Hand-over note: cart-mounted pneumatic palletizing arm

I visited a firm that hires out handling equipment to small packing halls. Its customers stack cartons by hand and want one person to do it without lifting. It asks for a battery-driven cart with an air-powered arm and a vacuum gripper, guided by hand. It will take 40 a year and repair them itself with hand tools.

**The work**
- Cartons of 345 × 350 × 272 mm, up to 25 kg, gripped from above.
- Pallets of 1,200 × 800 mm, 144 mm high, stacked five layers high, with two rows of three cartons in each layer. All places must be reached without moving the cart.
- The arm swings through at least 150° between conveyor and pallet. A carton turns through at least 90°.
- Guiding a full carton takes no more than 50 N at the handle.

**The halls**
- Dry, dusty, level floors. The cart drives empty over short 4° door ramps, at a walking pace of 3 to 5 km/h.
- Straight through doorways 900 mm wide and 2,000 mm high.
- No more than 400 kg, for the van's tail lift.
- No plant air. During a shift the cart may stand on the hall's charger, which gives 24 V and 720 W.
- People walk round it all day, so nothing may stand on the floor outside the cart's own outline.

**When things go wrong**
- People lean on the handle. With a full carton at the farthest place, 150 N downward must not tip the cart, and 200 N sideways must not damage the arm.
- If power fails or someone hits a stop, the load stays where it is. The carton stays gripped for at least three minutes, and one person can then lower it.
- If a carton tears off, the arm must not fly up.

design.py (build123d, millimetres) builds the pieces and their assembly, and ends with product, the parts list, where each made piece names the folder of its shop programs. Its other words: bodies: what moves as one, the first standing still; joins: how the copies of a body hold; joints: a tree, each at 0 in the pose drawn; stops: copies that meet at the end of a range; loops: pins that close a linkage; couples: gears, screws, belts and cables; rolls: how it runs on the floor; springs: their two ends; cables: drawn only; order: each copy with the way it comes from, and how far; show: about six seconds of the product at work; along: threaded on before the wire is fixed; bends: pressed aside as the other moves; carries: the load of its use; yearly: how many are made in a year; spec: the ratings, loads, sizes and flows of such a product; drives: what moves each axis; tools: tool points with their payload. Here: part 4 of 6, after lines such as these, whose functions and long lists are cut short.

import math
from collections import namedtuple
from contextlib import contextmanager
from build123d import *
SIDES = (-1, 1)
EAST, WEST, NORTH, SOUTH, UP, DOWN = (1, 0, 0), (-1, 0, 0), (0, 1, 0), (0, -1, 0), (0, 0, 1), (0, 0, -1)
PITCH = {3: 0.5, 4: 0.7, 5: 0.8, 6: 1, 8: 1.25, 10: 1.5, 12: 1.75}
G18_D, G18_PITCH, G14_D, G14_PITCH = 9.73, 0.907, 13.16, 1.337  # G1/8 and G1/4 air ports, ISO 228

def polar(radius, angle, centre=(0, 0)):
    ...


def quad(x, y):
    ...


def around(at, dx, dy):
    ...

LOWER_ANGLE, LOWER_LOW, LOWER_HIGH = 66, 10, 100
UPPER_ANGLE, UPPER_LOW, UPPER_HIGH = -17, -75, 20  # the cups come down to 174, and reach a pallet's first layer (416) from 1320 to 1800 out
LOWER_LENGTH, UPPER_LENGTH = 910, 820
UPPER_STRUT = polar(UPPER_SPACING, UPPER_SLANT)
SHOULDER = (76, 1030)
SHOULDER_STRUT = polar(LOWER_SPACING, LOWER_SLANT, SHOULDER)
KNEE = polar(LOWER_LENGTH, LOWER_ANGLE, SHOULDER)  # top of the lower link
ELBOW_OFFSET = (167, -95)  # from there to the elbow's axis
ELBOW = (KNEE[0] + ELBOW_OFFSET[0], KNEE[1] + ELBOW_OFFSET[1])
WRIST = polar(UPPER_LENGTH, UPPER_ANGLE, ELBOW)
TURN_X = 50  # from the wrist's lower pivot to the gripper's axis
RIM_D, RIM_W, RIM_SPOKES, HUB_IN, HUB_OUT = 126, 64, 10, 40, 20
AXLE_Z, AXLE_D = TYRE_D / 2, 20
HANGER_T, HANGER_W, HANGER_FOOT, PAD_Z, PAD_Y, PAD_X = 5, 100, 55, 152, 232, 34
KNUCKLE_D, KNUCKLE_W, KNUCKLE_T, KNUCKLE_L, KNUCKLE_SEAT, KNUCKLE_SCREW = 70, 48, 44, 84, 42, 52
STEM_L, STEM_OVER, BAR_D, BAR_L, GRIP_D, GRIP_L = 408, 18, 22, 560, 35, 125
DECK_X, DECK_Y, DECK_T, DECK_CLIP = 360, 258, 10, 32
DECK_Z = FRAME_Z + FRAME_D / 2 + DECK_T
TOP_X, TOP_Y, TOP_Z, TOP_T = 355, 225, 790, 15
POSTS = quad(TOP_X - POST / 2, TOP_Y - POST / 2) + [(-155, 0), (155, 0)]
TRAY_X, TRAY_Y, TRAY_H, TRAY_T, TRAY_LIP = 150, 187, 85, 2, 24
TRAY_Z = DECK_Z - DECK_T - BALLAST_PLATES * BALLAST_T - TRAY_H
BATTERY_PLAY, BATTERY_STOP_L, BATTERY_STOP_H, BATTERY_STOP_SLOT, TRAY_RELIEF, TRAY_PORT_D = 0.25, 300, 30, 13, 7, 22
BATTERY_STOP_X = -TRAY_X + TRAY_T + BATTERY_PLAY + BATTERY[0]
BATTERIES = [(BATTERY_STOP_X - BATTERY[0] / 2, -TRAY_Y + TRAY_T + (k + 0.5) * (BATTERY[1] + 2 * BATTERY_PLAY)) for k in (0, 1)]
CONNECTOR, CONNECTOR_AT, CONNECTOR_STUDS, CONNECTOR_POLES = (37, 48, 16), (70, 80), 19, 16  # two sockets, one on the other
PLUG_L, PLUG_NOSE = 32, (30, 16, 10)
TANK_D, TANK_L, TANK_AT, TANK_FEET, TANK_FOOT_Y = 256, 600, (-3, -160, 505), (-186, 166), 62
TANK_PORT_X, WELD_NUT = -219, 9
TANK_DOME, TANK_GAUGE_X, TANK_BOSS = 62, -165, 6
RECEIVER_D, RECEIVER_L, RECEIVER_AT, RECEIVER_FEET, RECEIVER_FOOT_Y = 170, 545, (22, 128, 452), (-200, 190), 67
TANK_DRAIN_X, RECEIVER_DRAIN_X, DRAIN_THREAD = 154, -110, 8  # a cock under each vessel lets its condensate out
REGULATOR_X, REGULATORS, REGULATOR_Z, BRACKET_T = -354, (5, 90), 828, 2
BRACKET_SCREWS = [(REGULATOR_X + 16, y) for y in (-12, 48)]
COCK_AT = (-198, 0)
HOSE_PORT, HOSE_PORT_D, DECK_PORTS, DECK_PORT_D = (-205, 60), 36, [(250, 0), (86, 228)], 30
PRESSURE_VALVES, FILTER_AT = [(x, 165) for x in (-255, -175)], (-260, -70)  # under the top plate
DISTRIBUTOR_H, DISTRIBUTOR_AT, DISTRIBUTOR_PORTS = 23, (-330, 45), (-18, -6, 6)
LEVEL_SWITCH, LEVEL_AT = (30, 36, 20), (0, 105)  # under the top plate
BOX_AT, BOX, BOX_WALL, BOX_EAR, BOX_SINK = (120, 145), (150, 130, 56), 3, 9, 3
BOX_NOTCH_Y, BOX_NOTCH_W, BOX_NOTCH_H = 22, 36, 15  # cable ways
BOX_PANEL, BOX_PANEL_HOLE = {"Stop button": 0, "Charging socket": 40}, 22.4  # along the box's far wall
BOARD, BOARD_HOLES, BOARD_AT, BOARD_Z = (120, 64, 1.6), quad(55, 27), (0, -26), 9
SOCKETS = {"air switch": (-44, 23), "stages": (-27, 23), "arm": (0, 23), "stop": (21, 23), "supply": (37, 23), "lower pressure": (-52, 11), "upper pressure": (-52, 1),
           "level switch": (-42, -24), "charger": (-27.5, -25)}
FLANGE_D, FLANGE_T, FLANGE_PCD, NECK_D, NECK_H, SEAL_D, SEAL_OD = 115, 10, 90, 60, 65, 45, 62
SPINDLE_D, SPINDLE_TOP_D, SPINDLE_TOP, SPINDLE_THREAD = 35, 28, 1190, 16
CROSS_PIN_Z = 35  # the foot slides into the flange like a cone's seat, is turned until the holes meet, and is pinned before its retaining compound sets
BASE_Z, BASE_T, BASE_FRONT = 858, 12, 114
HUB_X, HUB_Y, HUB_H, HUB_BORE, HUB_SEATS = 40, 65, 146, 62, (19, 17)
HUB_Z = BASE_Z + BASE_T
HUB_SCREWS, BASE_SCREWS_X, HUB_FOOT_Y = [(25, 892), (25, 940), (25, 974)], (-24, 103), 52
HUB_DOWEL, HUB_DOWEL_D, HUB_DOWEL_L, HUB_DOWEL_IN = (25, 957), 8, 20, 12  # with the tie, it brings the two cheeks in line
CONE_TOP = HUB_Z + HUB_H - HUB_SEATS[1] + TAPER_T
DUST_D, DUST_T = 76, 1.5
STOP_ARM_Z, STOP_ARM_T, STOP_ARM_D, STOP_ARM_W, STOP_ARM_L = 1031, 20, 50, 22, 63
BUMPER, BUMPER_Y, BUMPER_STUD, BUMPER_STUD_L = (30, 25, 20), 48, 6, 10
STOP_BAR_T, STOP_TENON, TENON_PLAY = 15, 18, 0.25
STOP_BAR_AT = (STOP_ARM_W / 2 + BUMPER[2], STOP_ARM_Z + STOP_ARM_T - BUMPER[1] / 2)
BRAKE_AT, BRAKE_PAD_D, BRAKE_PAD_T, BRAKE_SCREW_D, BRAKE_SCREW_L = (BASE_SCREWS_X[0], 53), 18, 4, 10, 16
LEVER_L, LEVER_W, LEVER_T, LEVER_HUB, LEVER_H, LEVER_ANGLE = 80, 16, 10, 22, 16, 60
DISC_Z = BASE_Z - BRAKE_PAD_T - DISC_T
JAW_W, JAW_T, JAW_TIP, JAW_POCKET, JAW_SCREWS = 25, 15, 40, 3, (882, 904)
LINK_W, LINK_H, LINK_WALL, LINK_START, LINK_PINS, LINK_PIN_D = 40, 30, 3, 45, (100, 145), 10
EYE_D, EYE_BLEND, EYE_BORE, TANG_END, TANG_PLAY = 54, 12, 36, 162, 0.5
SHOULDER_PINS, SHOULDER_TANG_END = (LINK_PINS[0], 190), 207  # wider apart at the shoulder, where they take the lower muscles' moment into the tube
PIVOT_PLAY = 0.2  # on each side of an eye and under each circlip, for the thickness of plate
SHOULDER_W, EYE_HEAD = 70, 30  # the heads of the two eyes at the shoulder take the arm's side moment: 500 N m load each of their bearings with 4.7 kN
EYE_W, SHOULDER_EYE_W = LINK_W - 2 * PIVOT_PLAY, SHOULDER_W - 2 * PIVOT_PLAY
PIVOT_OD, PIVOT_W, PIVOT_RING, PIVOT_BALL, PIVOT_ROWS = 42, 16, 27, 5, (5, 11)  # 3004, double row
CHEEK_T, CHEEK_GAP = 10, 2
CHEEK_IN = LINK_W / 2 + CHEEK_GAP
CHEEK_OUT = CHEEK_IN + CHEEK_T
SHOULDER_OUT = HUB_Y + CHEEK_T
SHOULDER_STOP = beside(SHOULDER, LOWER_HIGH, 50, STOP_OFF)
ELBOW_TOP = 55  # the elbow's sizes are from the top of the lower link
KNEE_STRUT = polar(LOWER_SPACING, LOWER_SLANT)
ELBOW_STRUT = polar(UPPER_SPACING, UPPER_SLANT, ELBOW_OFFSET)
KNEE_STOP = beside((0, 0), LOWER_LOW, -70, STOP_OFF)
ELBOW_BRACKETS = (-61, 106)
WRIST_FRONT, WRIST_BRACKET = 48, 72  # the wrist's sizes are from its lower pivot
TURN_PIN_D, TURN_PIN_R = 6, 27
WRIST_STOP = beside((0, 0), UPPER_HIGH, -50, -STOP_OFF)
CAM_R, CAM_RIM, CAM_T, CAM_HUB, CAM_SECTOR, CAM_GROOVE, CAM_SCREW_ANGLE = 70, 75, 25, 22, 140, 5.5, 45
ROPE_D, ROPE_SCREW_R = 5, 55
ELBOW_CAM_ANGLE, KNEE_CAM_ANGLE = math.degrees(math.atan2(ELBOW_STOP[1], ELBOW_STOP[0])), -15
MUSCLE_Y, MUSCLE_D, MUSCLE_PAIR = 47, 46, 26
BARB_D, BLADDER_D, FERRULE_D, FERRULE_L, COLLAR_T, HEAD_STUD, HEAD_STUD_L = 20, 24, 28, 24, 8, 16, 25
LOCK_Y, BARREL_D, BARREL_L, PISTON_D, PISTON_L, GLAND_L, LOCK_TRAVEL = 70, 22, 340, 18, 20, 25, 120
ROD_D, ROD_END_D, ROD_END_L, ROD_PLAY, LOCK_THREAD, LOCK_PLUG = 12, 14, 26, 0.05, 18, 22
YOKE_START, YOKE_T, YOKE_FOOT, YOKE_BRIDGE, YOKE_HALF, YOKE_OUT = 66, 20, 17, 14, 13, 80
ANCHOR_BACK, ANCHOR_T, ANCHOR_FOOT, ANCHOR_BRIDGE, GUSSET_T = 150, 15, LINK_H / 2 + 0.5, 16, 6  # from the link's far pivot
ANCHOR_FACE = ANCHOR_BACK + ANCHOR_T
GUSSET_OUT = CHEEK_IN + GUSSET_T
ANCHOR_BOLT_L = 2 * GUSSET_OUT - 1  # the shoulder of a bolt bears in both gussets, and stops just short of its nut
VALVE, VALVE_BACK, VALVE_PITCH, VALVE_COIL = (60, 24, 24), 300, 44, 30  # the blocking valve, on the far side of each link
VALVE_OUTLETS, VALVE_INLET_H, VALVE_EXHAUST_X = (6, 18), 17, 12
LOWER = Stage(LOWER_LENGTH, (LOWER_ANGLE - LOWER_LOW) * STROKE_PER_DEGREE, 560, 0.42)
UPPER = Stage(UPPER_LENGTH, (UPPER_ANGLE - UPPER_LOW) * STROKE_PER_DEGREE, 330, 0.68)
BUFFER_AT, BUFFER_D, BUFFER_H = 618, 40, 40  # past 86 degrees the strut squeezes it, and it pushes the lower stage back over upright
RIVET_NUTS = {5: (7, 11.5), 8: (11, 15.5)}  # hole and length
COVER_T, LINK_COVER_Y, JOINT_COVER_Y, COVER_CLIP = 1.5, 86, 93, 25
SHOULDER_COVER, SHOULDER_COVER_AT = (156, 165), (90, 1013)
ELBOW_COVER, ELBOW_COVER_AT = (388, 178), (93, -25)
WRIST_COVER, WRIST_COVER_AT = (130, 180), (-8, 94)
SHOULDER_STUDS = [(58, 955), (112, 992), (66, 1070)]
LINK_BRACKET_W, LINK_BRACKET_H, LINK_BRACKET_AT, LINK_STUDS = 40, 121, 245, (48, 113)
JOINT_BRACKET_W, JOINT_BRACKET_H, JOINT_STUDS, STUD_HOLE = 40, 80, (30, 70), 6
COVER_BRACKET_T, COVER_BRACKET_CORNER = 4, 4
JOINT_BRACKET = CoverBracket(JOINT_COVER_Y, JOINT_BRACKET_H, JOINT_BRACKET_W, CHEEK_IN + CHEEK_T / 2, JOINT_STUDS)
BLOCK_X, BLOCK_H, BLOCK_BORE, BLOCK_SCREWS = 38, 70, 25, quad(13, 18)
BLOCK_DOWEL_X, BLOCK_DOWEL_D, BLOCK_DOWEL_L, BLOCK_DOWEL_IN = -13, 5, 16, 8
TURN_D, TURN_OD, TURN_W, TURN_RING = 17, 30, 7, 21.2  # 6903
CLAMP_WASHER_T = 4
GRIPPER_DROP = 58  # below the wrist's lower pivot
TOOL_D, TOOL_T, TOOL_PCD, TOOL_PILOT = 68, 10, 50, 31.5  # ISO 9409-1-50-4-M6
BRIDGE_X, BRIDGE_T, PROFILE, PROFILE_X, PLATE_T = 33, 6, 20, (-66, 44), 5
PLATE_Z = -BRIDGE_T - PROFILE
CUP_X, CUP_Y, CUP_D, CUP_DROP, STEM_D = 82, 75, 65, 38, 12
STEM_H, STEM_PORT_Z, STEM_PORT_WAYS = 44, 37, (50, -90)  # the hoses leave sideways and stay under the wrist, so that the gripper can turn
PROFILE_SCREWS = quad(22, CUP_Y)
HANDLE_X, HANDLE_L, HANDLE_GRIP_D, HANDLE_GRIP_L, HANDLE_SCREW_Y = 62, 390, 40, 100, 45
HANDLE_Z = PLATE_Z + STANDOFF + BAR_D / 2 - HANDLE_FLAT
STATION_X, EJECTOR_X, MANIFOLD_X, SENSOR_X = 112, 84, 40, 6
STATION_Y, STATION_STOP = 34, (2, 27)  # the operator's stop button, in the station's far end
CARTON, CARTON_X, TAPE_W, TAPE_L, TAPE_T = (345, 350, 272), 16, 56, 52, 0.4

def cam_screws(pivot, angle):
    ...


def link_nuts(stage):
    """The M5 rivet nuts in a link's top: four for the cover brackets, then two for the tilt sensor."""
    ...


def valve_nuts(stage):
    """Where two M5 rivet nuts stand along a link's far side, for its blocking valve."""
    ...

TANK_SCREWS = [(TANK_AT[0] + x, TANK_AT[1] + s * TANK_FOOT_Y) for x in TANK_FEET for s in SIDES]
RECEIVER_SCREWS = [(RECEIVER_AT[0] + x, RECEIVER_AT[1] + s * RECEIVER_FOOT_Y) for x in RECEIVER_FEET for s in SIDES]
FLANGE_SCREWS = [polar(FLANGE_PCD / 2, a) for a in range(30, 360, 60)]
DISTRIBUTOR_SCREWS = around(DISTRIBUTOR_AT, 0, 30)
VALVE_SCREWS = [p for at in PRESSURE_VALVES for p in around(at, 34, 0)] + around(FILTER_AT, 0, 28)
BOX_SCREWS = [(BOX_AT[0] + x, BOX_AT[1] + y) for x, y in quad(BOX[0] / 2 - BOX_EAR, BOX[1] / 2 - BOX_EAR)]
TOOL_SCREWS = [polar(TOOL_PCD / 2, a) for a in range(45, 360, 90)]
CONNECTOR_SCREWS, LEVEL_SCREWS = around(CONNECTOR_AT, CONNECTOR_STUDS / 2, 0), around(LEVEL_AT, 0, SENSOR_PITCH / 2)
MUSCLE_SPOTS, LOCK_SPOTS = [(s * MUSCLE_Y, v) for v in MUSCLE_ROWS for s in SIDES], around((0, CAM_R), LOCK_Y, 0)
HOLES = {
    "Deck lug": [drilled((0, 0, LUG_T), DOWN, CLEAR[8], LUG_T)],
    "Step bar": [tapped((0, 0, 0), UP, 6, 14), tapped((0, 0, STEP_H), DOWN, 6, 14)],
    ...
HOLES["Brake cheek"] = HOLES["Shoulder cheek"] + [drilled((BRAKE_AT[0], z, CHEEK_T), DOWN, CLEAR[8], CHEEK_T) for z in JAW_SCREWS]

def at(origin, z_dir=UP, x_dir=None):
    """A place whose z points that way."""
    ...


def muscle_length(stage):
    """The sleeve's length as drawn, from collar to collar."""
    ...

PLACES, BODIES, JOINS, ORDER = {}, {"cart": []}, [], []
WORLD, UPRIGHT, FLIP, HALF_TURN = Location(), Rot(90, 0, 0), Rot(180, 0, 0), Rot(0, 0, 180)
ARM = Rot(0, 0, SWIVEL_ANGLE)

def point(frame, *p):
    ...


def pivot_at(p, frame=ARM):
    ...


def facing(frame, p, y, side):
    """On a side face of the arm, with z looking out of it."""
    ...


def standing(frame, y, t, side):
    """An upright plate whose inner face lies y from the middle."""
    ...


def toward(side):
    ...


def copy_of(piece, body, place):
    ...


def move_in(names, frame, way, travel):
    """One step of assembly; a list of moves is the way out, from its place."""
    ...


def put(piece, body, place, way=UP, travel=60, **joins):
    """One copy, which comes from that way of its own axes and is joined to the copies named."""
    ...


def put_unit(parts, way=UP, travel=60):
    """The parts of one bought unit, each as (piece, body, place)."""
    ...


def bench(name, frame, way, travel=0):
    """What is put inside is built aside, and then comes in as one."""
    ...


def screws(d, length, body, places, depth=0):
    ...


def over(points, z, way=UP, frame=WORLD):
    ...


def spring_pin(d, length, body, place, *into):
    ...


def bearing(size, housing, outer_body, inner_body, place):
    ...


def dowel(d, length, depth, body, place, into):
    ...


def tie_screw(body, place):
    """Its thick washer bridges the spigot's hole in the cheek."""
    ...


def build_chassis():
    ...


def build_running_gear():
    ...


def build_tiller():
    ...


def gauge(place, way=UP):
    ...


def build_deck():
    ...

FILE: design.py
def build_top():
    under = TOP_Z - TOP_T
    with bench("top", WORLD, UP, 150):
        top = put("Top plate", "cart", Pos(0, 0, under))
        put("Top grommet", "cart", Pos(*HOSE_PORT, under), snap=top)
        put("Air distributor", "cart", Pos(*DISTRIBUTOR_AT, under) * FLIP)
        screws(4, 30, "cart", over(DISTRIBUTOR_SCREWS, under - DISTRIBUTOR_H, DOWN))
        for place in over(PRESSURE_VALVES, under, DOWN):
            put("Pressure valve", "cart", place)
        put("Filter", "cart", at((*FILTER_AT, under), DOWN, NORTH))
        screws(4, 12, "cart", over(VALVE_SCREWS, under - 4, DOWN))
        put("Level switch", "cart", Pos(*LEVEL_AT, under) * FLIP)
        screws(5, 12, "cart", over(LEVEL_SCREWS, under - 3, DOWN))
        box = Pos(*BOX_AT, under - BOX[2])
        with bench("control box", WORLD, DOWN, 60):
            put("Control box", "cart", box)
            put("Control board", "cart", box * Pos(*BOARD_AT, BOARD_Z))
            for place in over(BOARD_HOLES, BOARD_Z + BOARD[2], UP, box * Pos(BOARD_AT)):
                put("Tapping screw 2.9x9.5", "cart", place)
            for place in over(around((0, BOX_NOTCH_Y), (BOX[0] - BOX_WALL) / 2, 0), BOX[2], UP, box):
                put("Edge grommet", "cart", place, UP, 25)
            for unit, x in BOX_PANEL.items():
                place = box * at((x, BOX[1] / 2, BOX[2] / 2), NORTH)
                put(unit, "cart", place)
                put("Panel nut M22", "cart", place * Pos(0, 0, -BOX_WALL) * FLIP, UP, 45)
        screws(4, 60, "cart", over(BOX_SCREWS, under - BOX[2] + BOX_SINK, DOWN))
        put("Regulator bracket", "cart", Pos(REGULATOR_X, 0, TOP_Z))
        screws(4, 10, "cart", over(BRACKET_SCREWS, TOP_Z + BRACKET_T))
        for y in REGULATORS:
            place = at((REGULATOR_X, y, REGULATOR_Z), WEST, UP)
            put_unit([("Regulator", "cart", place), ("Regulator knob", "cart", place)], DOWN)
            put("Panel nut M28", "cart", place * Pos(0, 0, BRACKET_T))
            gauge(place * at((20, 0, -34), EAST))
        put_unit([(part, "cart", Pos(*COCK_AT, TOP_Z)) for part in ("Shut-off valve", "Valve handle")])
        screws(4, 12, "cart", over(around(COCK_AT, 0, 18), TOP_Z + 4))
        with bench("spindle", WORLD, UP, 60):
            flange = put("Swivel flange", "cart", Pos(0, 0, TOP_Z))
            spindle = put("Spindle", "cart", Pos(0, 0, TOP_Z), UP, 100, glue=flange)
            spring_pin(8, 60, "cart", at((0, 0, TOP_Z + CROSS_PIN_Z), EAST), flange, spindle)
        screws(8, 20, "cart", over(FLANGE_SCREWS, TOP_Z + FLANGE_T))
    for place in over(POSTS, TOP_Z):
        put("Washer M8", "cart", place)
    screws(8, 35, "cart", over(POSTS, TOP_Z + 1.6))


def cheek_tie(frame, body, p, stop, piece="Cheek tie", cushion="End stop", half=CHEEK_IN):
    """A spacer on the inside of the far cheek, with or without the sleeve that ends a link's travel."""
    place = facing(frame, p, half, 1) * FLIP
    put(piece, body, place)
    if stop:
        put(cushion, body, place * Pos(0, 0, 0.5), UP, 2 * half)


def cheek(piece, body, frame, half, side, pivots, spacer, eye=LINK_W):
    """A cheek comes in from its side, with a spacer pressed in at each pivot."""
    with bench(f"{body} cheek {side}", frame, (0, side, 0), 60):
        plate = put(piece, body, standing(frame, half, CHEEK_T, side))
        for p in pivots:
            put(spacer, body, facing(frame, p, eye / 2, side), DOWN, 20, press=plate)


def build_shoulder():
    put("Brake disc", "cart", Pos(0, 0, DISC_Z), UP, SPINDLE_TOP - DISC_Z + 10)
    with bench("hub", WORLD, UP, SPINDLE_TOP - DISC_Z + 10):
        hub = put("Swivel hub", "shoulder", ARM * Pos(0, 0, HUB_Z))
        for z, way in ((HUB_Z + HUB_SEATS[0], DOWN), (HUB_Z + HUB_H - HUB_SEATS[1], UP)):
            bearing(30207, hub, "shoulder", "cart", at((0, 0, z), way))
        for s in SIDES:
            dowel(HUB_DOWEL_D, HUB_DOWEL_L, HUB_DOWEL_IN, "shoulder", facing(ARM, HUB_DOWEL, HUB_Y, s), hub)
        base = put("Shoulder base", "shoulder", ARM * Pos(0, 0, BASE_Z), DOWN)
        for place in over(around((0, 0), 0, HUB_FOOT_Y), BASE_Z, DOWN, ARM):
            put("Countersunk screw M8x25", "shoulder", place, UP, 30)
        put("Shaft seal", "shoulder", Pos(0, 0, BASE_Z), DOWN, press=base)
        put("Brake pad", "shoulder", ARM * at((*BRAKE_AT, BASE_Z), DOWN), glue=base)
    reach = SPINDLE_TOP - CONE_TOP + 10
    put("Dust washer", "cart", Pos(0, 0, CONE_TOP), UP, reach)
    put("Spindle nut", "cart", Pos(0, 0, CONE_TOP + DUST_T), UP, reach)
    arm = put("Stop arm", "cart", Pos(0, 0, STOP_ARM_Z), UP, reach)
    spring_pin(10, 50, "cart", at((0, 0, STOP_ARM_Z + STOP_ARM_T / 2), SOUTH), "Spindle-1", arm)
    put("Spindle cap", "cart", Pos(0, 0, SPINDLE_TOP), press="Spindle-1")
    for s in (1, -1):
        cheek("Brake cheek" if s > 0 else "Shoulder cheek", "shoulder", ARM, HUB_Y, s, (SHOULDER, SHOULDER_STRUT), "Shoulder spacer", SHOULDER_W)
        screws(10, 25, "shoulder", [facing(ARM, p, SHOULDER_OUT, s) for p in HUB_SCREWS])
        screws(6, 20, "shoulder", [facing(ARM, (x, BASE_Z + BASE_T / 2), SHOULDER_OUT, s) for x in BASE_SCREWS_X])
        if s > 0:
            cheek_tie(ARM, "shoulder", SHOULDER_STOP, True, "Shoulder tie", "Shoulder stop", HUB_Y)
            face = ARM * at((STOP_BAR_AT[0], 0, STOP_BAR_AT[1]), WEST)
            with bench("swivel stops", ARM, [(0, -CHEEK_T - 2, 0), (16, 0, 0), (0, -140, 0)]):
                put("Stop bar", "shoulder", face * Pos(0, 0, -STOP_BAR_T))
                for place in over(around((0, 0), BUMPER_Y, 0), 0, UP, face):
                    put("Swivel stop", "shoulder", place, UP, 20)
        tie_screw("shoulder", facing(ARM, SHOULDER_STOP, SHOULDER_OUT, s))
    pad = ARM * Pos(*BRAKE_AT, DISC_Z - BRAKE_PAD_T)
    with bench("brake", ARM, NORTH, 60):
        put("Brake jaw", "shoulder", ARM * at((BRAKE_AT[0] - JAW_W / 2, 0, 0), EAST))
        put("Swivel lever", "shoulder", pad * Pos(0, 0, -BRAKE_SCREW_L) * Rot(0, 0, LEVER_ANGLE) * FLIP, UP, BRAKE_SCREW_L + 5)
        put("Brake pad", "shoulder", pad, UP, 20)
    screws(8, 40, "shoulder", [facing(ARM, (BRAKE_AT[0], z), SHOULDER_OUT + JAW_T, 1) for z in JAW_SCREWS])


ELBOW_FRAME, WRIST_FRAME = pivot_at(KNEE), pivot_at(WRIST)
LOWER_FRAME, UPPER_FRAME = ELBOW_FRAME * Rot(0, 180 - LOWER_ANGLE, 0), pivot_at(ELBOW) * Rot(0, -UPPER_ANGLE, 0)  # x runs from the cam along the link, z to its strut
LOWER_STRUT_FRAME = pivot_at(KNEE_STRUT, ELBOW_FRAME) * Rot(0, 180 - LOWER_ANGLE, 0)
UPPER_STRUT_FRAME = pivot_at(ELBOW_STRUT, ELBOW_FRAME) * Rot(0, -UPPER_ANGLE, 0)
GRIPPER = WRIST_FRAME * Pos(TURN_X, 0, -GRIPPER_DROP)
MUSCLES = []


def build_link(body, frame, length, far_body, anchored):
    """A tube with an eye and two bearings at each end."""
    tube = put(body.capitalize(), body, frame)
    for end, carrier in ((frame, "elbow"), (frame * Pos(length, 0, 0) * HALF_TURN, far_body)):
        piece, spacer, width = ("Shoulder eye", "Long bearing spacer", SHOULDER_EYE_W) if carrier == "shoulder" else ("Link eye", "Bearing spacer", EYE_W)
        pins, tang_end, gusset = (SHOULDER_PINS, SHOULDER_TANG_END, "Long gusset") if carrier == "shoulder" else (LINK_PINS, TANG_END, "Anchor gusset")
        with bench(f"{body} eye at {carrier}", end, WEST, tang_end):
            eye = put(piece, body, end * UPRIGHT)
            bearing(3004, eye, body, carrier, facing(end, (0, 0), width / 2 - PIVOT_W, 1))
            put(spacer, carrier, facing(end, (0, 0), width / 2 - PIVOT_W, 1) * FLIP)
            bearing(3004, eye, body, carrier, facing(end, (0, 0), width / 2 - PIVOT_W, -1))
        if anchored and carrier == far_body:
            build_anchor(body, frame, length, end, gusset, pins)
            continue
        for x in pins:
            spring_pin(LINK_PIN_D, LINK_W, body, facing(end, (x, 0), 0, -1), tube, eye)


def build_anchor(body, frame, length, end, gusset, pins):
    """The muscles' anchor, on two bolts through gussets, tube and eye."""
    with bench(f"{body} anchor", frame, UP, 60):
        anchor = put("Anchor", body, frame * at((length - ANCHOR_FACE, 0, 0), EAST))
        for s in SIDES:
            put(gusset, body, standing(end, CHEEK_IN, GUSSET_T, s), WEST, weld=anchor)
    for x in pins:
        for s in SIDES:
            put("Washer M10", body, end * at((x, s * LINK_W / 2, 0), (0, s, 0), UP), WEST)
        put("Shoulder screw 10x55", body, facing(frame, (length - x, 0), GUSSET_OUT - ANCHOR_BOLT_L, -1), UP, 80)
        put("Washer M8", body, facing(frame, (length - x, 0), GUSSET_OUT, 1), UP, 20)
        put("Lock nut M8", body, facing(frame, (length - x, 0), GUSSET_OUT + 1.6, 1), UP, 20)


def studded_cover(piece, body, place, side, studs, way_in, stud="Aluminium stud M4x10"):
    """A cover with studs welded to its back, which come in from the side."""
    with bench(f"{piece.lower()} {side}", way_in, (0, side, 0), 60):
        cover = put(piece, body, place)
        for spot in studs:
            put(stud, body, spot, weld=cover)

def bracketed_covers(piece, body, frame, y, centre, brackets, studs):
    """A cover on each side of bent brackets, each given as (piece, place)."""
    for bracket, place in brackets:
        put(bracket, body, place)
    for s in SIDES:
        spots = [facing(frame, p, y, s) * FLIP for p in studs]
        studded_cover(piece, body, standing(pivot_at(centre, frame), y, COVER_T, s), s, spots, frame)
        for spot in spots:
            put("Flange nut M4", body, spot * Pos(0, 0, COVER_BRACKET_T), UP, 15)


def build_drive(name, stage, frame):
    """The blocking valve, tilt sensor, covers, muscles, oil locks and yoke on a stage's link."""
    link, slider, top = f"{name} link", f"{name} yoke", LINK_H / 2
    yoke_x, anchor_x, brackets = YOKE_START + stage.stroke, stage.length - ANCHOR_FACE, (LINK_BRACKET_AT, stage.length - LINK_BRACKET_AT)
    for place in over(link_nuts(stage), top, UP, frame) + [facing(frame, (x, 0), LINK_W / 2, 1) for x in valve_nuts(stage)]:
        put("Rivet nut M5", link, place, UP, 20, crimp=f"{link.capitalize()}-1")
    valve = facing(frame, (stage.length - VALVE_BACK, 0), LINK_W / 2, 1)
    put("Blocking valve", link, valve)
    screws(5, 35, link, over(around((0, 0), VALVE_PITCH / 2, 0), VALVE[2], UP, valve))
    put("Elbow fitting", link, valve * Pos(0, 0, VALVE[2]) * toward(1 if stage is LOWER else -1), UP, 20)
    put("Silencer", link, valve * at((VALVE_EXHAUST_X, -VALVE[1] / 2, VALVE[2] / 2), SOUTH), UP, 20)
    put("Tilt sensor", link, frame * at((stage.sensor, 0, top), UP, NORTH))
    screws(5, 12, link, over(link_nuts(stage)[4:], top + 3, UP, frame))
    if stage is LOWER:
        put("Rivet nut M8", link, frame * Pos(BUFFER_AT, 0, top), UP, 20, crimp="Lower link-1")
        put("Return buffer", link, frame * Pos(BUFFER_AT, 0, top))
    with bench(f"{name} covers", frame, UP, 60):
        bracketed_covers(f"{name.capitalize()} cover", link, frame, LINK_COVER_Y, (0, 0), zip(("Rope keeper", "Link bracket"), [frame * Pos(x, 0, top) for x in brackets]),
                         [(x, v) for x in brackets for v in LINK_STUDS])
    screws(5, 12, link, over(link_nuts(stage)[:4], top + COVER_BRACKET_T, UP, frame))
    for y, v in MUSCLE_SPOTS:
        head, tail = frame * at((anchor_x, y, v), WEST), frame * at((yoke_x + YOKE_T, y, v), EAST)
        with bench(f"muscle {len(MUSCLES) + 1}", frame, [(-HEAD_STUD_L - 5, 0, 0), (0, 0, 120)]):
            bladder = put(f"{name.capitalize()} muscle", link, tail * Pos(0, 0, COLLAR_T))
            put("Ferrule", slider, tail, DOWN, crimp=put("Muscle tail", slider, tail, DOWN))
            put("Ferrule", link, head, DOWN, crimp=[put("Muscle head", link, head, DOWN), bladder])
        MUSCLES.append({"copy": bladder, "from": [slider, point(tail, 0, 0, COLLAR_T)], "to": [link, point(head, 0, 0, COLLAR_T)]})
        put("Thin nut M16x1.5", link, head * Pos(0, 0, -ANCHOR_T) * FLIP, UP, 25)
        put("Twin fitting" if v > CAM_R else "Push-in fitting", link, head * Pos(0, 0, -HEAD_STUD_L) * FLIP, UP, 25)
        if v < CAM_R:
            lock_y = math.copysign(LOCK_Y, y)
            barrel = copy_of(f"{name.capitalize()} lock barrel", link, frame * at((anchor_x, lock_y, CAM_R), WEST))
            rod = copy_of(f"{name.capitalize()} lock rod", slider, frame * at((yoke_x + YOKE_T, lock_y, CAM_R), EAST))
            move_in([barrel, rod], frame, [(-2, 0, 0), (0, -math.copysign(14, y), 14), (0, 0, 100)], 0)
            screws(8, 30, link, [frame * at((anchor_x + ANCHOR_T, lock_y, CAM_R), EAST)])
    put("Yoke", slider, frame * at((yoke_x, 0, 0), EAST), NORTH, 120)
    screws(8, 35, slider, [frame * at((yoke_x, y, v), WEST) for y, v in MUSCLE_SPOTS + LOCK_SPOTS])
    for s in SIDES:
        place = frame * at((yoke_x, s * MUSCLE_Y, CAM_R), WEST)
        with bench(f"{name} rope stud {s}", place, UP, 45):
            put("Rope stud", slider, place)
            put("Thin nut M8", slider, place, DOWN)


def pivot(frame, p, body, pin, grip, cam=None):
    """The pin through spacers and bearings, the cams that it carries, and its circlips."""
    pin = put(pin, body, facing(frame, p, 0, -1), UP, 2 * grip + 20)
    for s in SIDES:
        if cam:
            build_cam(cam, s)
        put("Circlip", body, facing(frame, p, grip + PIVOT_PLAY, s), UP, 20, snap=pin)


CAMS = (((0, 0), KNEE_CAM_ANGLE), (ELBOW_OFFSET, ELBOW_CAM_ANGLE))


def cam_place(p, angle, side):
    return ELBOW_FRAME * at((p[0], side * CHEEK_OUT, p[1]), (0, side, 0), (polar(1, angle)[0], 0, polar(1, angle)[1]))


def rope_stop_place(p, angle, side):
    end = -side * CAM_SECTOR / 2
    return cam_place(p, angle, side) * at((*polar(CAM_R, end), MUSCLE_Y - CHEEK_OUT), (*polar(1, end - side * 90), 0), (*polar(1, end), 0))


def build_cam(cam, side):
    """A cam is centred by its pin, and only then screwed to the cheek."""
    with bench(f"cam {len(PLACES.get('Cam', [])) + 1}", ELBOW_FRAME, (0, side, 0), 60):
        put("Cam", "elbow", cam_place(*cam, side))
        put("Rope stop", "elbow", rope_stop_place(*cam, side), UP, 20)
        screws(6, 16, "elbow", [rope_stop_place(*cam, side) * Pos(ROPE_SCREW_R - CAM_R, 0, 6)])
    first, middle, last = [facing(ELBOW_FRAME, p, CHEEK_OUT + CAM_T, side) for p in cam_screws(*cam)]
    screws(8, 35, "elbow", [first, last])
    screws(8, 50, "elbow", [middle])


def build_elbow():
    for s in (1, -1):
        cheek("Elbow cheek", "elbow", ELBOW_FRAME, CHEEK_IN, s, ((0, 0), KNEE_STRUT, ELBOW_OFFSET, ELBOW_STRUT), "Pivot washer")
        if s > 0:
            for p, stop in ((KNEE_STOP, True), (cam_screws(*CAMS[0])[1], False), (cam_screws(*CAMS[1])[1], True)):
                cheek_tie(ELBOW_FRAME, "elbow", p, stop)
        tie_screw("elbow", facing(ELBOW_FRAME, KNEE_STOP, CHEEK_OUT, s))


def build_wrist():
    block = put("Wrist block", "wrist", WRIST_FRAME * Pos(TURN_X, 0, 0))
    lower, upper = [WRIST_FRAME * at((TURN_X, 0, way[2] * (BLOCK_H / 2 - TURN_W)), way) for way in (DOWN, UP)]
    bearing(6903, block, "wrist", "gripper", lower)
    put("Turn spacer", "gripper", lower * FLIP, UP, BLOCK_H)
    bearing(6903, block, "wrist", "gripper", upper)
    for s in (1, -1):
        dowel(BLOCK_DOWEL_D, BLOCK_DOWEL_L, BLOCK_DOWEL_IN, "wrist", facing(WRIST_FRAME, (TURN_X + BLOCK_DOWEL_X, 0), CHEEK_IN, s), block)
        cheek("Wrist cheek", "wrist", WRIST_FRAME, CHEEK_IN, s, ((0, 0), UPPER_STRUT), "Pivot washer")
        screws(5, 20, "wrist", [facing(WRIST_FRAME, (TURN_X + x, z), CHEEK_OUT, s) for x, z in BLOCK_SCREWS])
        if s > 0:
            cheek_tie(WRIST_FRAME, "wrist", WRIST_STOP, True)
        tie_screw("wrist", facing(WRIST_FRAME, WRIST_STOP, CHEEK_OUT, s))


def build_arm():
    with bench("lower stage", LOWER_FRAME, WEST, 150):
        build_link("lower link", LOWER_FRAME, LOWER_LENGTH, "shoulder", True)
        build_drive("lower", LOWER, LOWER_FRAME)
    pivot(ARM, SHOULDER, "shoulder", "Shoulder pin", SHOULDER_OUT)
    with bench("elbow", LOWER_FRAME, [(-60, 0, 0), (0, 0, 250)]):
        build_elbow()
        with bench("lower strut", LOWER_FRAME, UP, 200):
            build_link("lower strut", LOWER_STRUT_FRAME, LOWER_LENGTH, "shoulder", False)
        pivot(ELBOW_FRAME, KNEE_STRUT, "elbow", "Short pin", CHEEK_OUT)
    pivot(ELBOW_FRAME, (0, 0), "elbow", "Cam pin", CHEEK_OUT + CAM_T, CAMS[0])
    pivot(ARM, SHOULDER_STRUT, "shoulder", "Shoulder pin", SHOULDER_OUT)
    with bench("upper stage", UPPER_FRAME, EAST, 150):
        build_link("upper link", UPPER_FRAME, UPPER_LENGTH, "wrist", True)
        build_drive("upper", UPPER, UPPER_FRAME)
    pivot(ELBOW_FRAME, ELBOW_OFFSET, "elbow", "Cam pin", CHEEK_OUT + CAM_T, CAMS[1])
    with bench("wrist", UPPER_FRAME, EAST, 150):
        build_wrist()
    pivot(WRIST_FRAME, (0, 0), "wrist", "Short pin", CHEEK_OUT)
    with bench("upper strut", UPPER_FRAME, UP, 150):
        build_link("upper strut", UPPER_STRUT_FRAME, UPPER_LENGTH, "wrist", False)
    pivot(ELBOW_FRAME, ELBOW_STRUT, "elbow", "Short pin", CHEEK_OUT)
    pivot(WRIST_FRAME, UPPER_STRUT, "wrist", "Short pin", CHEEK_OUT)


def build_gripper():
    under = PLATE_Z - PLATE_T
    with bench("gripper", WORLD, DOWN, 130):
        shaft = put("Gripper shaft", "gripper", GRIPPER)
        spring_pin(TURN_PIN_D, 20, "gripper", GRIPPER * Pos(TURN_PIN_R, 0, TOOL_T) * Rot(0, 0, 90), shaft)
        put("Gripper bridge", "gripper", GRIPPER * Pos(0, 0, -BRIDGE_T), DOWN)
        screws(6, 16, "gripper", over(TOOL_SCREWS, -BRIDGE_T, DOWN, GRIPPER))
        for s in SIDES:
            put("Gripper rail", "gripper", GRIPPER * Pos(0, s * CUP_Y, PLATE_Z + PROFILE / 2), DOWN)
        with bench("cup plate", WORLD, DOWN, 80):
            put("Gripper plate", "gripper", GRIPPER * Pos(0, 0, under))
            feet = around((HANDLE_X, 0), 0, HANDLE_SCREW_Y)
            for place in over(feet, PLATE_Z, UP, GRIPPER):
                put("Standoff", "gripper", place)
            bar = put("Gripper handle", "gripper", GRIPPER * Pos(HANDLE_X, 0, HANDLE_Z))
            screws(5, 45, "gripper", over(feet, HANDLE_Z + BAR_D / 2, UP, GRIPPER))
            for s in SIDES:
                put("Foam grip", "gripper", GRIPPER * at((HANDLE_X, s * HANDLE_L / 2, HANDLE_Z), (0, s, 0)), UP, HANDLE_GRIP_L + 10, press=bar)
            for unit, x in (("Vacuum manifold", MANIFOLD_X), ("Ejector", EJECTOR_X), ("Button station", STATION_X)):
                put(unit, "gripper", GRIPPER * Pos(x, 0, PLATE_Z))
                screws(4, 12, "gripper", over(around((x, 0), 0, 22), under, DOWN, GRIPPER))
            put("Handle stop", "gripper", GRIPPER * at((STATION_X + STATION_STOP[0], STATION_Y, PLATE_Z + STATION_STOP[1]), NORTH), UP, 25)
            put("Carton sensor", "gripper", GRIPPER * Pos(SENSOR_X, 0, under), DOWN)
            for x, y in quad(CUP_X, CUP_Y):
                place = GRIPPER * Pos(x, y, under) * Rot(0, 0, math.copysign(1, y) * STEM_PORT_WAYS[x > 0])
                put_unit([("Cup stem", "gripper", place), ("Suction cup", "gripper", place)], DOWN)
                put("Thin nut M12x1", "gripper", place * Pos(0, 0, PLATE_T))
        screws(5, 30, "gripper", over(PROFILE_SCREWS, under, DOWN, GRIPPER))
    put("Clamp washer", "gripper", GRIPPER * Pos(0, 0, GRIPPER_DROP + BLOCK_H / 2), UP, 25)
    put("Lock nut M10", "gripper", GRIPPER * Pos(0, 0, GRIPPER_DROP + BLOCK_H / 2 + CLAMP_WASHER_T), UP, 25)


def build_covers():
    feet = around((0, 0), 0, JOINT_BRACKET.screws)
    for body, frame, centre, way, brackets in (("elbow", ELBOW_FRAME, ELBOW_COVER_AT, UP, [at((x, 0, ELBOW_TOP + COVER_BRACKET_T), DOWN) for x in ELBOW_BRACKETS]),
                                               ("wrist", WRIST_FRAME, WRIST_COVER_AT, EAST, [at((WRIST_FRONT + COVER_BRACKET_T, 0, WRIST_BRACKET), WEST, UP)])):
        studs = [point(place, 0, 0, z)[::2] for place in brackets for z in JOINT_STUDS]
        with bench(f"{body} covers", frame, way, 200):
            bracketed_covers(f"{body.capitalize()} cover", body, frame, JOINT_COVER_Y, centre, [("Joint bracket", frame * place) for place in brackets], studs)
        screws(5, 12, body, [spot for place in brackets for spot in over(feet, 0, DOWN, frame * place)])
    for s in SIDES:
        spots = [facing(ARM, p, JOINT_COVER_Y, s) * FLIP for p in SHOULDER_STUDS]
        with bench(f"shoulder cover with spacers {s}", ARM, (0, s, 0), 60):
            studded_cover("Shoulder cover", "shoulder", standing(pivot_at(SHOULDER_COVER_AT), JOINT_COVER_Y, COVER_T, s), s, spots, ARM, "Aluminium stud M6x35")
            for spot in spots:
                put("Standoff", "shoulder", spot)
        for spot in spots:
            put("Nut M6", "shoulder", spot * Pos(0, 0, JOINT_COVER_Y - HUB_Y), UP, 20)


build_chassis()
build_running_gear()
build_tiller()
build_deck()
build_top()
build_shoulder()
build_arm()
build_gripper()
build_covers()
put("Carton", "gripper", GRIPPER * Pos(CARTON_X, 0, PLATE_Z - PLATE_T - CUP_DROP), DOWN)


# What each piece is

STEEL, S355, C45, ALU, ALU_SHEET = "mild steel S235", "structural steel S355", "steel C45", "aluminium 6061-T6", "aluminium 5052-H32"
BLUE, WHITE, BLACK = "#1238b4 paint", "#ebe9e4 paint", "black paint"
MADE = [
    (STEEL, BLUE, "Frame bow, Frame side, Side guard, End guard half, Guard dip, Guard post, Guard stay, Corner stay, Deck lug, Step lug, Front beam, Beam saddle, Kingpin tube, Axle hanger"),
    (STEEL, "zinc steel", "Step bar, Step strip, Axle collar, Steering arm, Tiller arm, Tie rod, Dust washer, Cheek tie, Bearing spacer, Long bearing spacer, Shoulder spacer, Pivot washer, Clamp washer"),
    (S355, "zinc steel", "Kingpin, Tiller pivot, Stop arm, Stop bar, Brake disc, Brake jaw, Anchor, Anchor gusset"),
    (S355, BLACK, "Tiller tube"),
    (STEEL, BLACK, "Ballast plate, Ballast base, Ballast block, Ballast slab, Battery tray, Battery door, Battery stop, Regulator bracket"),
    (STEEL, "#9b9b98 paint", "Tiller stem, Handlebar"),
    (STEEL, "#6a4a32 paint", "Swivel flange"),
    ("alloy steel 42CrMo4", "steel", "Spindle, Shoulder pin, Cam pin, Short pin, Shoulder tie, Gripper shaft"),  # bar as sold, hardened and tempered
    (ALU, "aluminium", "Deck, Top plate, Swivel hub, Shoulder base, Shoulder cheek, Brake cheek, Link eye, Shoulder eye, Elbow cheek, Wrist cheek, Cam, Yoke, Muscle head, Muscle tail, Standoff, Turn spacer"),
    (ALU, "aluminium", "Wrist block, Gripper bridge, Gripper plate, Gripper handle"),
    ("aluminium 6061-T4", "aluminium", "Ferrule"),
    ("aluminium 6063-T6", "aluminium", "Post, Gripper rail"),
    (ALU, "aluminium", "Lower link, Upper link, Upper strut"),
    (ALU, WHITE, "Lower strut"),
    (ALU, BLACK, "Fold knuckle"),
    (ALU_SHEET, WHITE, "Shoulder cover, Elbow cover, Wrist cover, Lower cover, Upper cover, Link bracket, Rope keeper, Joint bracket"),
    ("ASA", "#1534b8 plastic", "Head top, Head bottom"),
    ("ASA", "black plastic", "Driver hood, Control box"),
    ("TPU", "black plastic", "Shoulder stop, End stop"),
    ("foam", "black rubber", "Battery pad, Door pad"),
    ("FR4", "green plastic", "Control board"),
    (S355, "zinc steel", "Long gusset"),
]
PIECES = {name: {"folder": name.lower().replace(" ", "_").replace("-", "_"), "material": material, "finish": finish} for material, finish, names in MADE for name in names.split(", ")}


def thread(male, d, start, end, pitch=None):
    ends = [list(p) if isinstance(p, tuple) else [0, 0, p] for p in (start, end)]
    return {"male": male, "d": d, "pitch": pitch or PITCH[d], "from": ends[0], "to": ends[1]}


def tapped_from(points, z, depth, d):
    return [thread(False, d, (*p, z), (*p, z + depth)) for p in points]


def drain_thread(x, d):
    return thread(False, G14_D, *[(x, 0, z - d / 2 - TANK_BOSS) for z in (0, DRAIN_THREAD)], G14_PITCH)


def bought(piece, name, material, finish, grams, *threads):
    PIECES[piece] = {"bought": name, "material": material, "finish": finish, "grams": grams, **({"threads": list(threads)} if threads else {})}


for piece, holes in HOLES.items():
    if any(hole.kind == "tap" for hole in holes):
        PIECES[piece]["threads"] = [thread(False, h.d, tuple(h.at), tuple(Vector(h.at) + Vector(h.way) * h.depth)) for h in holes if h.kind == "tap"]
PIECES["Muscle head"]["threads"] = [thread(True, HEAD_STUD, -HEAD_STUD_L, -3, 1.5), thread(False, G18_D, -HEAD_STUD_L, 8 - HEAD_STUD_L, G18_PITCH)]
PIECES["Spindle"]["threads"] = [thread(True, SPINDLE_D, STOP_ARM_Z - TOP_Z - 1 - SPINDLE_THREAD, STOP_ARM_Z - TOP_Z - 1, 1.5)]
PIECES["Gripper shaft"]["threads"].append(thread(True, 10, GRIPPER_DROP + BLOCK_H / 2 + 3, GRIPPER_DROP + BLOCK_H / 2 + 16))
PIECES["Ferrule"]["set"] = True

# Screws and studs that have no lock nut go in with thread locker, which no join names
STANDARDS = {"Screw": "ISO4762", "Countersunk screw": "ISO10642", "Dowel": "ISO2338", "Nut": "ISO4032", "Thin nut": "ISO4035", "Lock nut": "ISO7040", "Washer": "ISO7089", "Tapping screw": "TAPPING"}
for piece in PLACES:
    kind, _, size = piece.rpartition(" ")
    if kind in STANDARDS:
        PIECES[piece] = {"bought": f"{STANDARDS[kind]} {size}", **({"finish": "zinc steel"} if kind == "Screw" else {})}
    if kind == "Spring pin":
        d, length = map(int, size.split("x"))
        bought(piece, f"slotted spring pin ISO 8752 {d} x {length}, heavy duty", "spring steel", "blackened steel", round(0.0038 * d * d * length, 1))
for part, grams, pivot_grams in (("outer", 106, 55), ("inner", 214, 35)):
    PIECES[f"Bearing 6903 {part} ring"] = {"bought": "BEARING 6903"}
    bought(f"Bearing 3004 {part} ring", "double-row ball bearing 3004-2RS, 20 x 42 x 16, sealed, static rating 9.6 kN", "bearing steel 100Cr6", "steel", pivot_grams)
    bought(f"Bearing 30207 {part} ring", "taper roller bearing 30207, 35 x 72 x 18.25", "bearing steel 100Cr6", "steel", grams)

BRASS, ZINC = "brass C360", "zinc steel"
bought("Thick washer M10", "clamping washer DIN 6340 M10, 28 x 4, hardened and tempered", C45, "blackened steel", 16)
bought("Thick washer M8", "heavy washer DIN 7349 M8, 21 x 4", STEEL, "zinc steel", 9)
bought("Flange nut M4", "serrated flange nut M4, class 8, zinc plated", STEEL, ZINC, 1.5, thread(False, 4, 0, 4.6))
bought("Slot nut M8", "slot nut M8 for a 10 mm slot, with a spring ball", STEEL, ZINC, 26, thread(False, 8, 0, -8.5))
for length in (12, 40):
    bought(f"Steel stud M4x{length}", f"weld stud M4 x {length}, ISO 13918 PT, steel 4.8, copper plated", STEEL, "copper", round(0.085 * length, 1), thread(True, 4, 2, length))
bought("Aluminium stud M4x10", "weld stud M4 x 10, ISO 13918 PT, AlMg3", ALU_SHEET, "aluminium", 0.3, thread(True, 4, 2, 10))
bought("Aluminium stud M6x35", "weld stud M6 x 35, ISO 13918 PT, AlMg3", ALU_SHEET, "aluminium", 2.3, thread(True, 6, 2, 35))
bought("Panel nut M16", "thin panel nut M16x1, hexagon 19, 2.5 thick, brass", BRASS, "brass", 2.5, thread(False, 16, 0, 2.5, 1))
bought("Panel nut M22", "thin panel nut M22x1.5, hexagon 27, 4 thick", "PA6", "black plastic", 2, thread(False, 22, 0, 4, 1.5))
bought("Panel nut M28", "regulator panel nut M28x1, hexagon 34", "acetal (POM)", "black plastic", 3, thread(False, 28, 0, 5, 1))
bought("Shoulder screw 8x10", "shoulder screw 8 x 10, M6, ISO 7379, 12.9", "alloy steel 42CrMo4", "blackened steel", 11, thread(True, 6, -2.6, -11))
bought("Shoulder screw 10x55", "shoulder screw 10 x 55, M8, ISO 7379, 12.9", "alloy steel 42CrMo4", "blackened steel", 48, thread(True, 8, -2.6, -13))
for d, (hole, length) in RIVET_NUTS.items():
    bought(f"Rivet nut M{d}", f"blind rivet nut M{d}, flush head, for a {hole} mm hole and a 3 mm wall", STEEL, ZINC, round(0.006 * (hole**2 - d**2) * length, 1), thread(False, d, 0, -length))
bought("Circlip", "shaft circlip DIN 471 20 x 1.2, groove 19 x 1.3", "spring steel", "blackened steel", 1.3)
bought("Kingpin bush", "flanged sintered bush 20 x 26 x 20, flange 32 x 3", "sintered bronze", "bronze", 34)
bought("Shaft seal", "rotary shaft seal 45 x 62 x 8, type A, nbr", "rubber NBR", "black rubber", 18)
for piece, hole, t in (("Tray grommet", TRAY_PORT_D, TRAY_T), ("Deck grommet", DECK_PORT_D, DECK_T), ("Top grommet", HOSE_PORT_D, TOP_T)):
    bought(piece, f"rubber grommet for a {hole} mm hole, {t} mm grip", "rubber", "black rubber", 3)
bought("Edge grommet", "rubber edge grommet, U-shaped, for a notch 36 x 15 in a 3 mm wall", "rubber", "black rubber", 2)
bought("Spindle nut", "self-locking bearing nut M35x1.5, 52 x 8", C45, "steel", 70, thread(False, SPINDLE_D, 0, 8, 1.5))
bought("Spindle cap", "soft end cap 28 x 47", "TPE", "#2a4a9c plastic", 20)
bought("Swivel lever", "flat adjustable clamping lever 80 with a stud M10 x 16", STEEL, BLACK, 130, thread(True, BRAKE_SCREW_D, 0, -BRAKE_SCREW_L))
bought("Swivel stop", "urethane bumper 30 x 25 x 20, Shore 95 A, on a steel back with a stud M6 x 10", "TPU", "black plastic", 28, thread(True, BUMPER_STUD, 0, -BUMPER_STUD_L))
bought("Brake pad", "round brake pad 18 x 4, sintered lining on a steel back", "sintered bronze", "bronze", 7)
bought("Fold knob", "lobed clamp knob 56 with a steel stud M10 x 50", "PA6", "#1c2690 plastic", 80, thread(True, 10, 0, -50))
PLUNGER = "indexing plunger M12, spring loaded, pin 8, stroke 8"
bought("Index plunger", PLUNGER, STEEL, ZINC, 16, thread(True, 12, 0, 0.5 - KNUCKLE_T / 2))
bought("Index pin", PLUNGER, "stainless steel 420", "black plastic", 18)
for axle, name in (("Front", "wheel 3.00-4, 6 ply, 250 kg at 4 km/h, with two ball bearings and a sleeve for a 20 mm axle"), ("Rear", "drive wheel 3.00-4, 6 ply, 250 kg at 4 km/h, bore 20 with a 6 mm keyway")):
    bought(f"{axle} rim", name, "aluminium A380", "#3a3a3a paint", 900)
    bought(f"{axle} tyre", name, "rubber", "#a3a39e rubber", 1700)
bought("Wheel bearing sleeve", PIECES["Front rim"]["bought"], STEEL, ZINC, 110)
TRANSAXLE = "transaxle 24 V 200 W: motor, 25:1 gearbox with differential and a spring-applied brake"
bought("Transaxle", TRANSAXLE, "aluminium A380", BLACK, 9000, *tapped_from(quad(PAD_X, PAD_Y), PAD_Z - AXLE_Z, -16, 8))
bought("Half shaft", TRANSAXLE, C45, "steel", 550, thread(True, 12, HUB_OUT + 1, HUB_OUT + 19))
bought("Tiller grip", "rubber handlebar grip 22 x 125", "rubber", "#77777a rubber", 60)
bought("Foam grip", "foam handle grip 22 x 100", "foam", "#3c3c3e rubber", 15)
bought("Thumb throttle", "Hall thumb throttle 5 V with a clamp for a 22 mm bar", "PA6", "#5a5a5c plastic", 60)
for piece, name in (("Key switch", "key switch 24 V 2 A, off, on and a sprung start, 16 mm"), ("Speed dial", "speed potentiometer 5k with knob, 16 mm"),
                    ("Direction switch", "changeover switch 24 V 1 A, forward and reverse, 16 mm"), ("Battery meter", "battery meter 24 V, 16 mm")):
    bought(piece, name, "ABS", "#6c6c6e plastic" if piece == "Key switch" else "#1534b8 plastic", 25, thread(True, 16, 0, -12, 1))
bought("Charging socket", "charging socket 24 V 30 A, two poles and an inhibit pin that the charger's plug ties to minus, 22 mm, with cap", "PA6", "black plastic", 25, thread(True, 22, 0, -12, 1.5))
bought("Battery", "sealed lead battery 12 V 22 Ah", "ABS", "black plastic", 6300)
bought("Battery socket", "battery connector 60 A, two poles, keyed, stacking half with two fixing holes", "PC", "#c0281e plastic", 35)
bought("Battery plug", "battery connector 60 A, two poles, keyed, free half on a lead with ring lugs", "PC", "#c0281e plastic", 35)
bought("Compressor breaker", "thermal circuit breaker 30 A, 32 V, reset by hand", "PA6", "black plastic", 45)
bought("Contactor", "DC contactor 24 V 80 A with an auxiliary make contact, coil 24 V 0.3 A", "PA6", "black plastic", 280)
bought("Fuse holder", "fuse holder with a lid, a battery isolator and fuses, 60 A, 30 A and 3 A, 32 V", "PA6", "black plastic", 220)
bought("Speed controller", "DC motor controller 24 V 45 A, reversing, with ramps, an enable input and a brake output", "aluminium A380", BLACK, 300)
TANK, COMPRESSOR = "air tank 27 l, 1 MPa, with outlet valve", "compressor 24 V 500 W, 0.8 MPa, on a 10 l receiver, with thermal cut-out, pressure switch and relief valve"
bought("Air tank", TANK, STEEL, "#e9e9f2 paint", 10500, *tapped_from([(x - TANK_AT[0], y - TANK_AT[1]) for x, y in TANK_SCREWS], DECK_Z - TANK_AT[2], WELD_NUT, 8),
       thread(False, G18_D, *[(TANK_GAUGE_X, 0, TANK_D / 2 + z) for z in (TANK_BOSS, -2)], G18_PITCH), drain_thread(TANK_DRAIN_X, TANK_D))
bought("Tank cock", TANK, BRASS, "brass", 110)
bought("Receiver", COMPRESSOR, STEEL, "#16383a paint", 6500, *tapped_from([(x - RECEIVER_AT[0], y - RECEIVER_AT[1]) for x, y in RECEIVER_SCREWS], DECK_Z - RECEIVER_AT[2], WELD_NUT, 8),
       drain_thread(RECEIVER_DRAIN_X, RECEIVER_D))
bought("Drain cock", "angle drain cock G1/4, 1.6 MPa, with a knurled knob and a tail for an 8 mm hose", BRASS, "brass", 45, thread(True, G14_D, 0, -DRAIN_THREAD, G14_PITCH))
bought("Compressor motor", COMPRESSOR, STEEL, BLACK, 5200)
bought("Compressor pump", COMPRESSOR, "aluminium A380", "aluminium", 2200)
bought("Compressor intake", COMPRESSOR, "PP", "black plastic", 200)
bought("Pressure switch", COMPRESSOR, "PA6", "black plastic", 450)
REGULATOR = "precision air regulator 0.02 to 0.7 MPa, relieving, with a lockable knob, 6 mm push-in ports"
bought("Regulator", REGULATOR, "aluminium A380", "#cfcfca paint", 160, thread(True, 28, 0, 10, 1), thread(False, G18_D, (20, 0, -34), (10, 0, -34), G18_PITCH))
bought("Regulator knob", REGULATOR, "acetal (POM)", "black plastic", 12)
GAUGE = "pressure gauge 42 mm, 0 to 1 MPa, G1/8 back entry"
bought("Gauge", GAUGE, STEEL, BLACK, 52, thread(True, G18_D, 0, -8, G18_PITCH))
bought("Gauge dial", GAUGE, "PC", "white plastic", 3)
bought("Shut-off valve", "venting shut-off valve, 8 mm push-in ports", "PBT-GF30", "#cfcfca plastic", 35)
bought("Valve handle", PIECES["Shut-off valve"]["bought"], "acetal (POM)", "#d8323c plastic", 6)
bought("Blocking valve", "twin solenoid valve, two 2/2, direct acting, with balanced poppets that are tight both ways from 0 to 0.8 MPa, 500 l/min, both normally closed, "
       "with hand overrides and loop-through terminals, two coils 24 V 2 W once pulled in, two 6 mm push-in outlets", "aluminium A380", "aluminium", 160,
       thread(False, G14_D, VALVE[2], VALVE[2] - 9, G14_PITCH), thread(False, G18_D, *[(VALVE_EXHAUST_X, y - VALVE[1] / 2, VALVE[2] / 2) for y in (0, 7)], G18_PITCH))
bought("Elbow fitting", "swivelling push-in elbow G1/4 for 8 mm tube", BRASS, "nickel", 35, thread(True, G14_D, 0, -8, G14_PITCH))
bought("Silencer", "sintered exhaust silencer G1/8, 900 l/min", BRASS, "brass", 8, thread(True, G18_D, 0, -6, G18_PITCH))
bought("Air distributor", "air distributor, one 8 mm and three 6 mm push-in ports", ALU, "aluminium", 70)
bought("Pressure valve", "proportional pressure valve, 0 to 0.7 MPa for 0 to 5 V, venting, 24 V 3 W, push-in ports, 6 mm in and 8 mm out", "aluminium A380", "aluminium", 350)
bought("Tilt sensor", "tilt sensor with gyro, one axis, 120 degrees, 0.5 to 4.5 V out, 24 V 1 W", "aluminium A380", "aluminium", 45)
bought("Level switch", "level switch, all round, damped, opens at 2 degrees, 24 V 0.1 A", "PBT-GF30", "black plastic", 40)
bought("Return buffer", "cellular urethane buffer 40 x 40 with a stud M8 x 14, 900 N at 15 mm", "foam", "#d8cfb4 rubber", 45, thread(True, 8, 0, -14))
bought("Filter", "air filter 5 um with drain and low-pressure switch 24 V, 8 mm push-in ports", "aluminium A380", BLACK, 260)
bought("Stop button", "emergency stop button 22 mm, 24 V 6 A, two break contacts", "PA6", "#c0281e plastic", 50, thread(True, 22, 0, -13, 1.5))
bought("Handle stop", "emergency stop button 16 mm, 30 mm head, short body, 24 V 1.5 A, one break contact", "PA6", "#c0281e plastic", 15, thread(True, 16, 0, -12, 1))
for name, stage, rod_grams, holds in (("Lower", LOWER, 360, "5 kN both ways"), ("Upper", UPPER, 280, "5 kN pulled and 8 kN pushed")):
    bought(f"{name} muscle", f"air muscle hose, rubber bladder 20 x 1.5 in a white braid, 21 across when long, 0.8 MPa, cut to {round(muscle_length(stage) + stage.stroke)}", "rubber", "#d9d4c6 rubber", 100)
    unit = (f"hydraulic speed regulator with brake, 22 across, rod {ROD_D}, stroke 120, {stage.length - ANCHOR_FACE - YOKE_START - YOKE_T} long, {holds}: flow limiters 25 mm/s pushed in and 50 mm/s drawn out, "
            "normally closed stop valve 24 V 1.5 W with an override screw, floating ends M8")
    bought(f"{name} lock barrel", unit, "aluminium 7075-T6", "aluminium", 280, thread(False, 8, 0, LOCK_THREAD))
    bought(f"{name} lock rod", unit, C45, "chrome", rod_grams, thread(False, 8, 0, LOCK_THREAD))
bought("Push-in fitting", "push-in fitting G1/8 for 6 mm tube", BRASS, "nickel", 10, thread(True, G18_D, 0, -6, G18_PITCH))

bought("Twin fitting", "push-in Y fitting G1/8 for two 6 mm tubes", BRASS, "nickel", 16, thread(True, G18_D, 0, -6, G18_PITCH))
bought("Rope stud", "swaged stud terminal M8 for 5 mm wire rope", "stainless steel 316", "stainless steel", 26, thread(True, 8, 7, -34))
bought("Rope stop", "swaged flag terminal for 5 mm wire rope", "stainless steel 316", "stainless steel", 22)
CUP = "bellows vacuum cup 65 with a stem M12x1 and a 6 mm push-in port in its side"
bought("Suction cup", CUP, "rubber NBR", "black rubber", 35)
bought("Cup stem", CUP, BRASS, "nickel", 45, thread(True, STEM_D, 0, 30, 1))
UNIT_THREADS = tapped_from(around((0, 0), 0, 22), 0, 9, 4)
bought("Vacuum manifold", "vacuum manifold, five 6 mm push-in ports", ALU, "aluminium", 35, *UNIT_THREADS)
bought("Ejector", "vacuum ejector to -85 kPa, 25 l/min of air, with a latching supply valve, a blow-off valve, a non-return valve and a vacuum switch, 24 V 2 W", "PBT-GF30", "#2c2c30 plastic", 130, *UNIT_THREADS)
bought("Button station", "two-button station 24 V, grip and release, with terminals and a spare M16 entry", "ABS", "#3a3a3e plastic", 80, *UNIT_THREADS,
       thread(False, 16, *[(STATION_STOP[0], STATION_Y - y, STATION_STOP[1]) for y in (0, 14)], 1))
bought("Carton sensor", "diffuse light switch 24 V, range 50 mm, disc type, stud M6", "PBT-GF30", "black plastic", 25, thread(True, 6, 0, PLATE_T))
bought("Carton", "corrugated carton 345 x 350 x 272, taped", "card", "#c49a5c paint", 450)
PIECES["Carton"]["prop"] = True
PIECES["Circlip"]["flexible"] = True


# Ropes, hoses and cables
#
# 24 V from two 12 V 22 Ah batteries in series, each on its own plug, through an isolator and three fuses on the deck. An outside charger feeds them,
#   and the compressor through a shift, by the charging socket in the control box and the 30 A fuse. Its plug ties the socket's third pin to minus,
#   which holds the travel drive's enable off, whatever the board's controller does.
#   Power rail, 60 A fuse, through the contactor: speed controller (45 A) -> transaxle motor (200 W, 25 A peak) and its brake (1 A) by one
#   four-core cable; 30 A breaker -> 4 mm2 lead -> pressure switch -> compressor motor (500 W, 25 A, with a thermal cut-out).
#   Control rail, 3 A fuse, through the key switch: control board (1.5 A at most), with 5 V at 50 mA for its logic.
#   Stop loop: the buttons on the control box, the gripper (by the arm cable) and the tiller (by the tiller cable) lie in series with the contactor's
#   coil (0.3 A), the two holding valves and the four oil locks. The contactor holds itself in by its auxiliary contact, and only the key's start
#   position pulls it in again. A stop cuts both motors, lets the wheel brake fall in and locks both stages.
#   Board outputs, 0.25 A at most: the oil locks, the two holding valves and the two dump valves (by the stage cable); the ejector's suck and release
#   coils (by the arm cable); the speed controller's enable (by the supply cable); 0 to 5 V to two pressure valves.
#   Board inputs: two tilt sensors (by the stage cable); grip and release buttons, carton sensor and vacuum switch (by the arm cable); the filter's
#   low-pressure switch; the level switch.
#   Speed controller inputs, 5 V: thumb throttle, speed dial and direction switch, by the tiller cable, which also carries key switch and meter.
# Air at 0.7 to 0.8 MPa: compressor -> tank -> shut-off valve -> filter -> distributor -> ejector, and for each stage a locked regulator -> pressure
#   valve -> 8 mm hose -> blocking valve on the link (a holding valve, and a dump valve with an open exhaust of its own) -> two muscles on either side.
# Balance: from each link's tilt and its rate the board sets the pressure at which the muscles just carry arm and load, and adds what hose, braid and
#   oil lock lose in that direction. It opens the locks only once that pressure stands. When the vacuum passes -65 kPa (860 N on four cups) it raises
#   the pressure until the carton lifts, and so learns its weight; it gives up at 27 kg, and releases only at the empty arm's pressure. With 25 kg the
#   lower stage asks 436 N m at 10 degrees, 384 at 30 and 314 at 45, and has 574, 448 and 385; the upper asks 275 when level and 258 at 20 degrees,
#   and has 399 and 287.
#   If a carton tears off, a bladder splits or a hose pops, the flow limiters keep the stage to 20 degrees a second up (0.3 m/s) and 41 down (0.6 m/s), and the board, which
#   sees the vacuum fall below -50 kPa or a link pass 19 degrees a second up or 38 down, shuts the locks. After a lost carton it also dumps the load's pressure.
# Footing: the board lifts no more than 27 kg, and lifts only within 1800 of the swivel, where it shuts the locks against going further out with a
#   carton; it takes up no carton while the level switch is open. With 25 kg at 1800, 442 N m hold the cart down: 1.7 times the tipping moment, 250 N
#   down on the handle, or a slope of 12 degrees. It is for level floors, and ramps of 5 degrees with the arm in. The board enables the travel drive
#   only within 1500, where 610 N m hold the cart down and the wheels' peak torque lifts it with 290.

CABLES = []


def cable(d, finish, *stretches):
    """A smooth run through the points of each stretch: (body, frame, point, point, ...)."""
    stations = [(body, Vector(point(frame, *p))) for body, frame, *points in stretches for p in points]
    legs = [b[1] - a[1] for a, b in zip(stations, stations[1:])]
    ways = [legs[0], *[a + b for a, b in zip(legs, legs[1:])], legs[-1]]
    CABLES.append({"d": d, "finish": finish, "through": [[body, list(p), list(way.normalized())] for (body, p), way in zip(stations, ways)]})


def hose(*points, d=6, finish="black plastic", body="cart", frame=WORLD):
    cable(d, finish, (body, frame, *points))


def lead(d, *points, finish="black rubber", body="cart", frame=WORLD):
    cable(d, finish, (body, frame, *points))


def riser(slot):
    """Up through one of eight places in the top plate's port."""
    return [(*polar(10.5, 45 * slot, HOSE_PORT), z) for z in (TOP_Z - TOP_T - 8, TOP_Z + 8)]


def distributor_port(port):
    return [(DISTRIBUTOR_AT[0] + x, DISTRIBUTOR_AT[1] + DISTRIBUTOR_PORTS[port], TOP_Z - TOP_T - 13) for x in (20, 30)]


def regulator_port(k, side):
    return [(REGULATOR_X + x, REGULATORS[k] + 10 * side, REGULATOR_Z) for x in (78, 62)]


def socket(name):
    x, y = SOCKETS[name]
    return BOX_AT[0] + BOARD_AT[0] + x, BOX_AT[1] + BOARD_AT[1] + y, TOP_Z - TOP_T - BOX[2] + BOARD_Z + BOARD[2] + 1


def box_exit(y, z):
    """Out through the control box's grommet toward the tiller."""
    return [(BOX_AT[0] - BOX[0] / 2 + x, y, z) for x in (9, -7)]


def pressure_port(valve, side):
    x, y = PRESSURE_VALVES[valve]
    return [(x, y + side * out, TOP_Z - TOP_T - 17) for out in (54, 44)]


def terminal(battery, side):
    return [(BATTERY_STOP_X + x, BATTERIES[battery][1] + 70 * side, TRAY_Z + TRAY_T + 58) for x in (9, 15)]


def pole(battery, side, way):
    """Into a battery's plug from the door's side (way 1), or into the back of its socket (-1)."""
    end = CONNECTOR[1] / 2 + PLUG_L * (way > 0)
    return [(CONNECTOR_AT[0] + side * CONNECTOR_POLES / 2, CONNECTOR_AT[1] + way * (end + out), TRAY_Z + TRAY_T + (battery + 0.5) * CONNECTOR[2]) for out in (10, 0)]
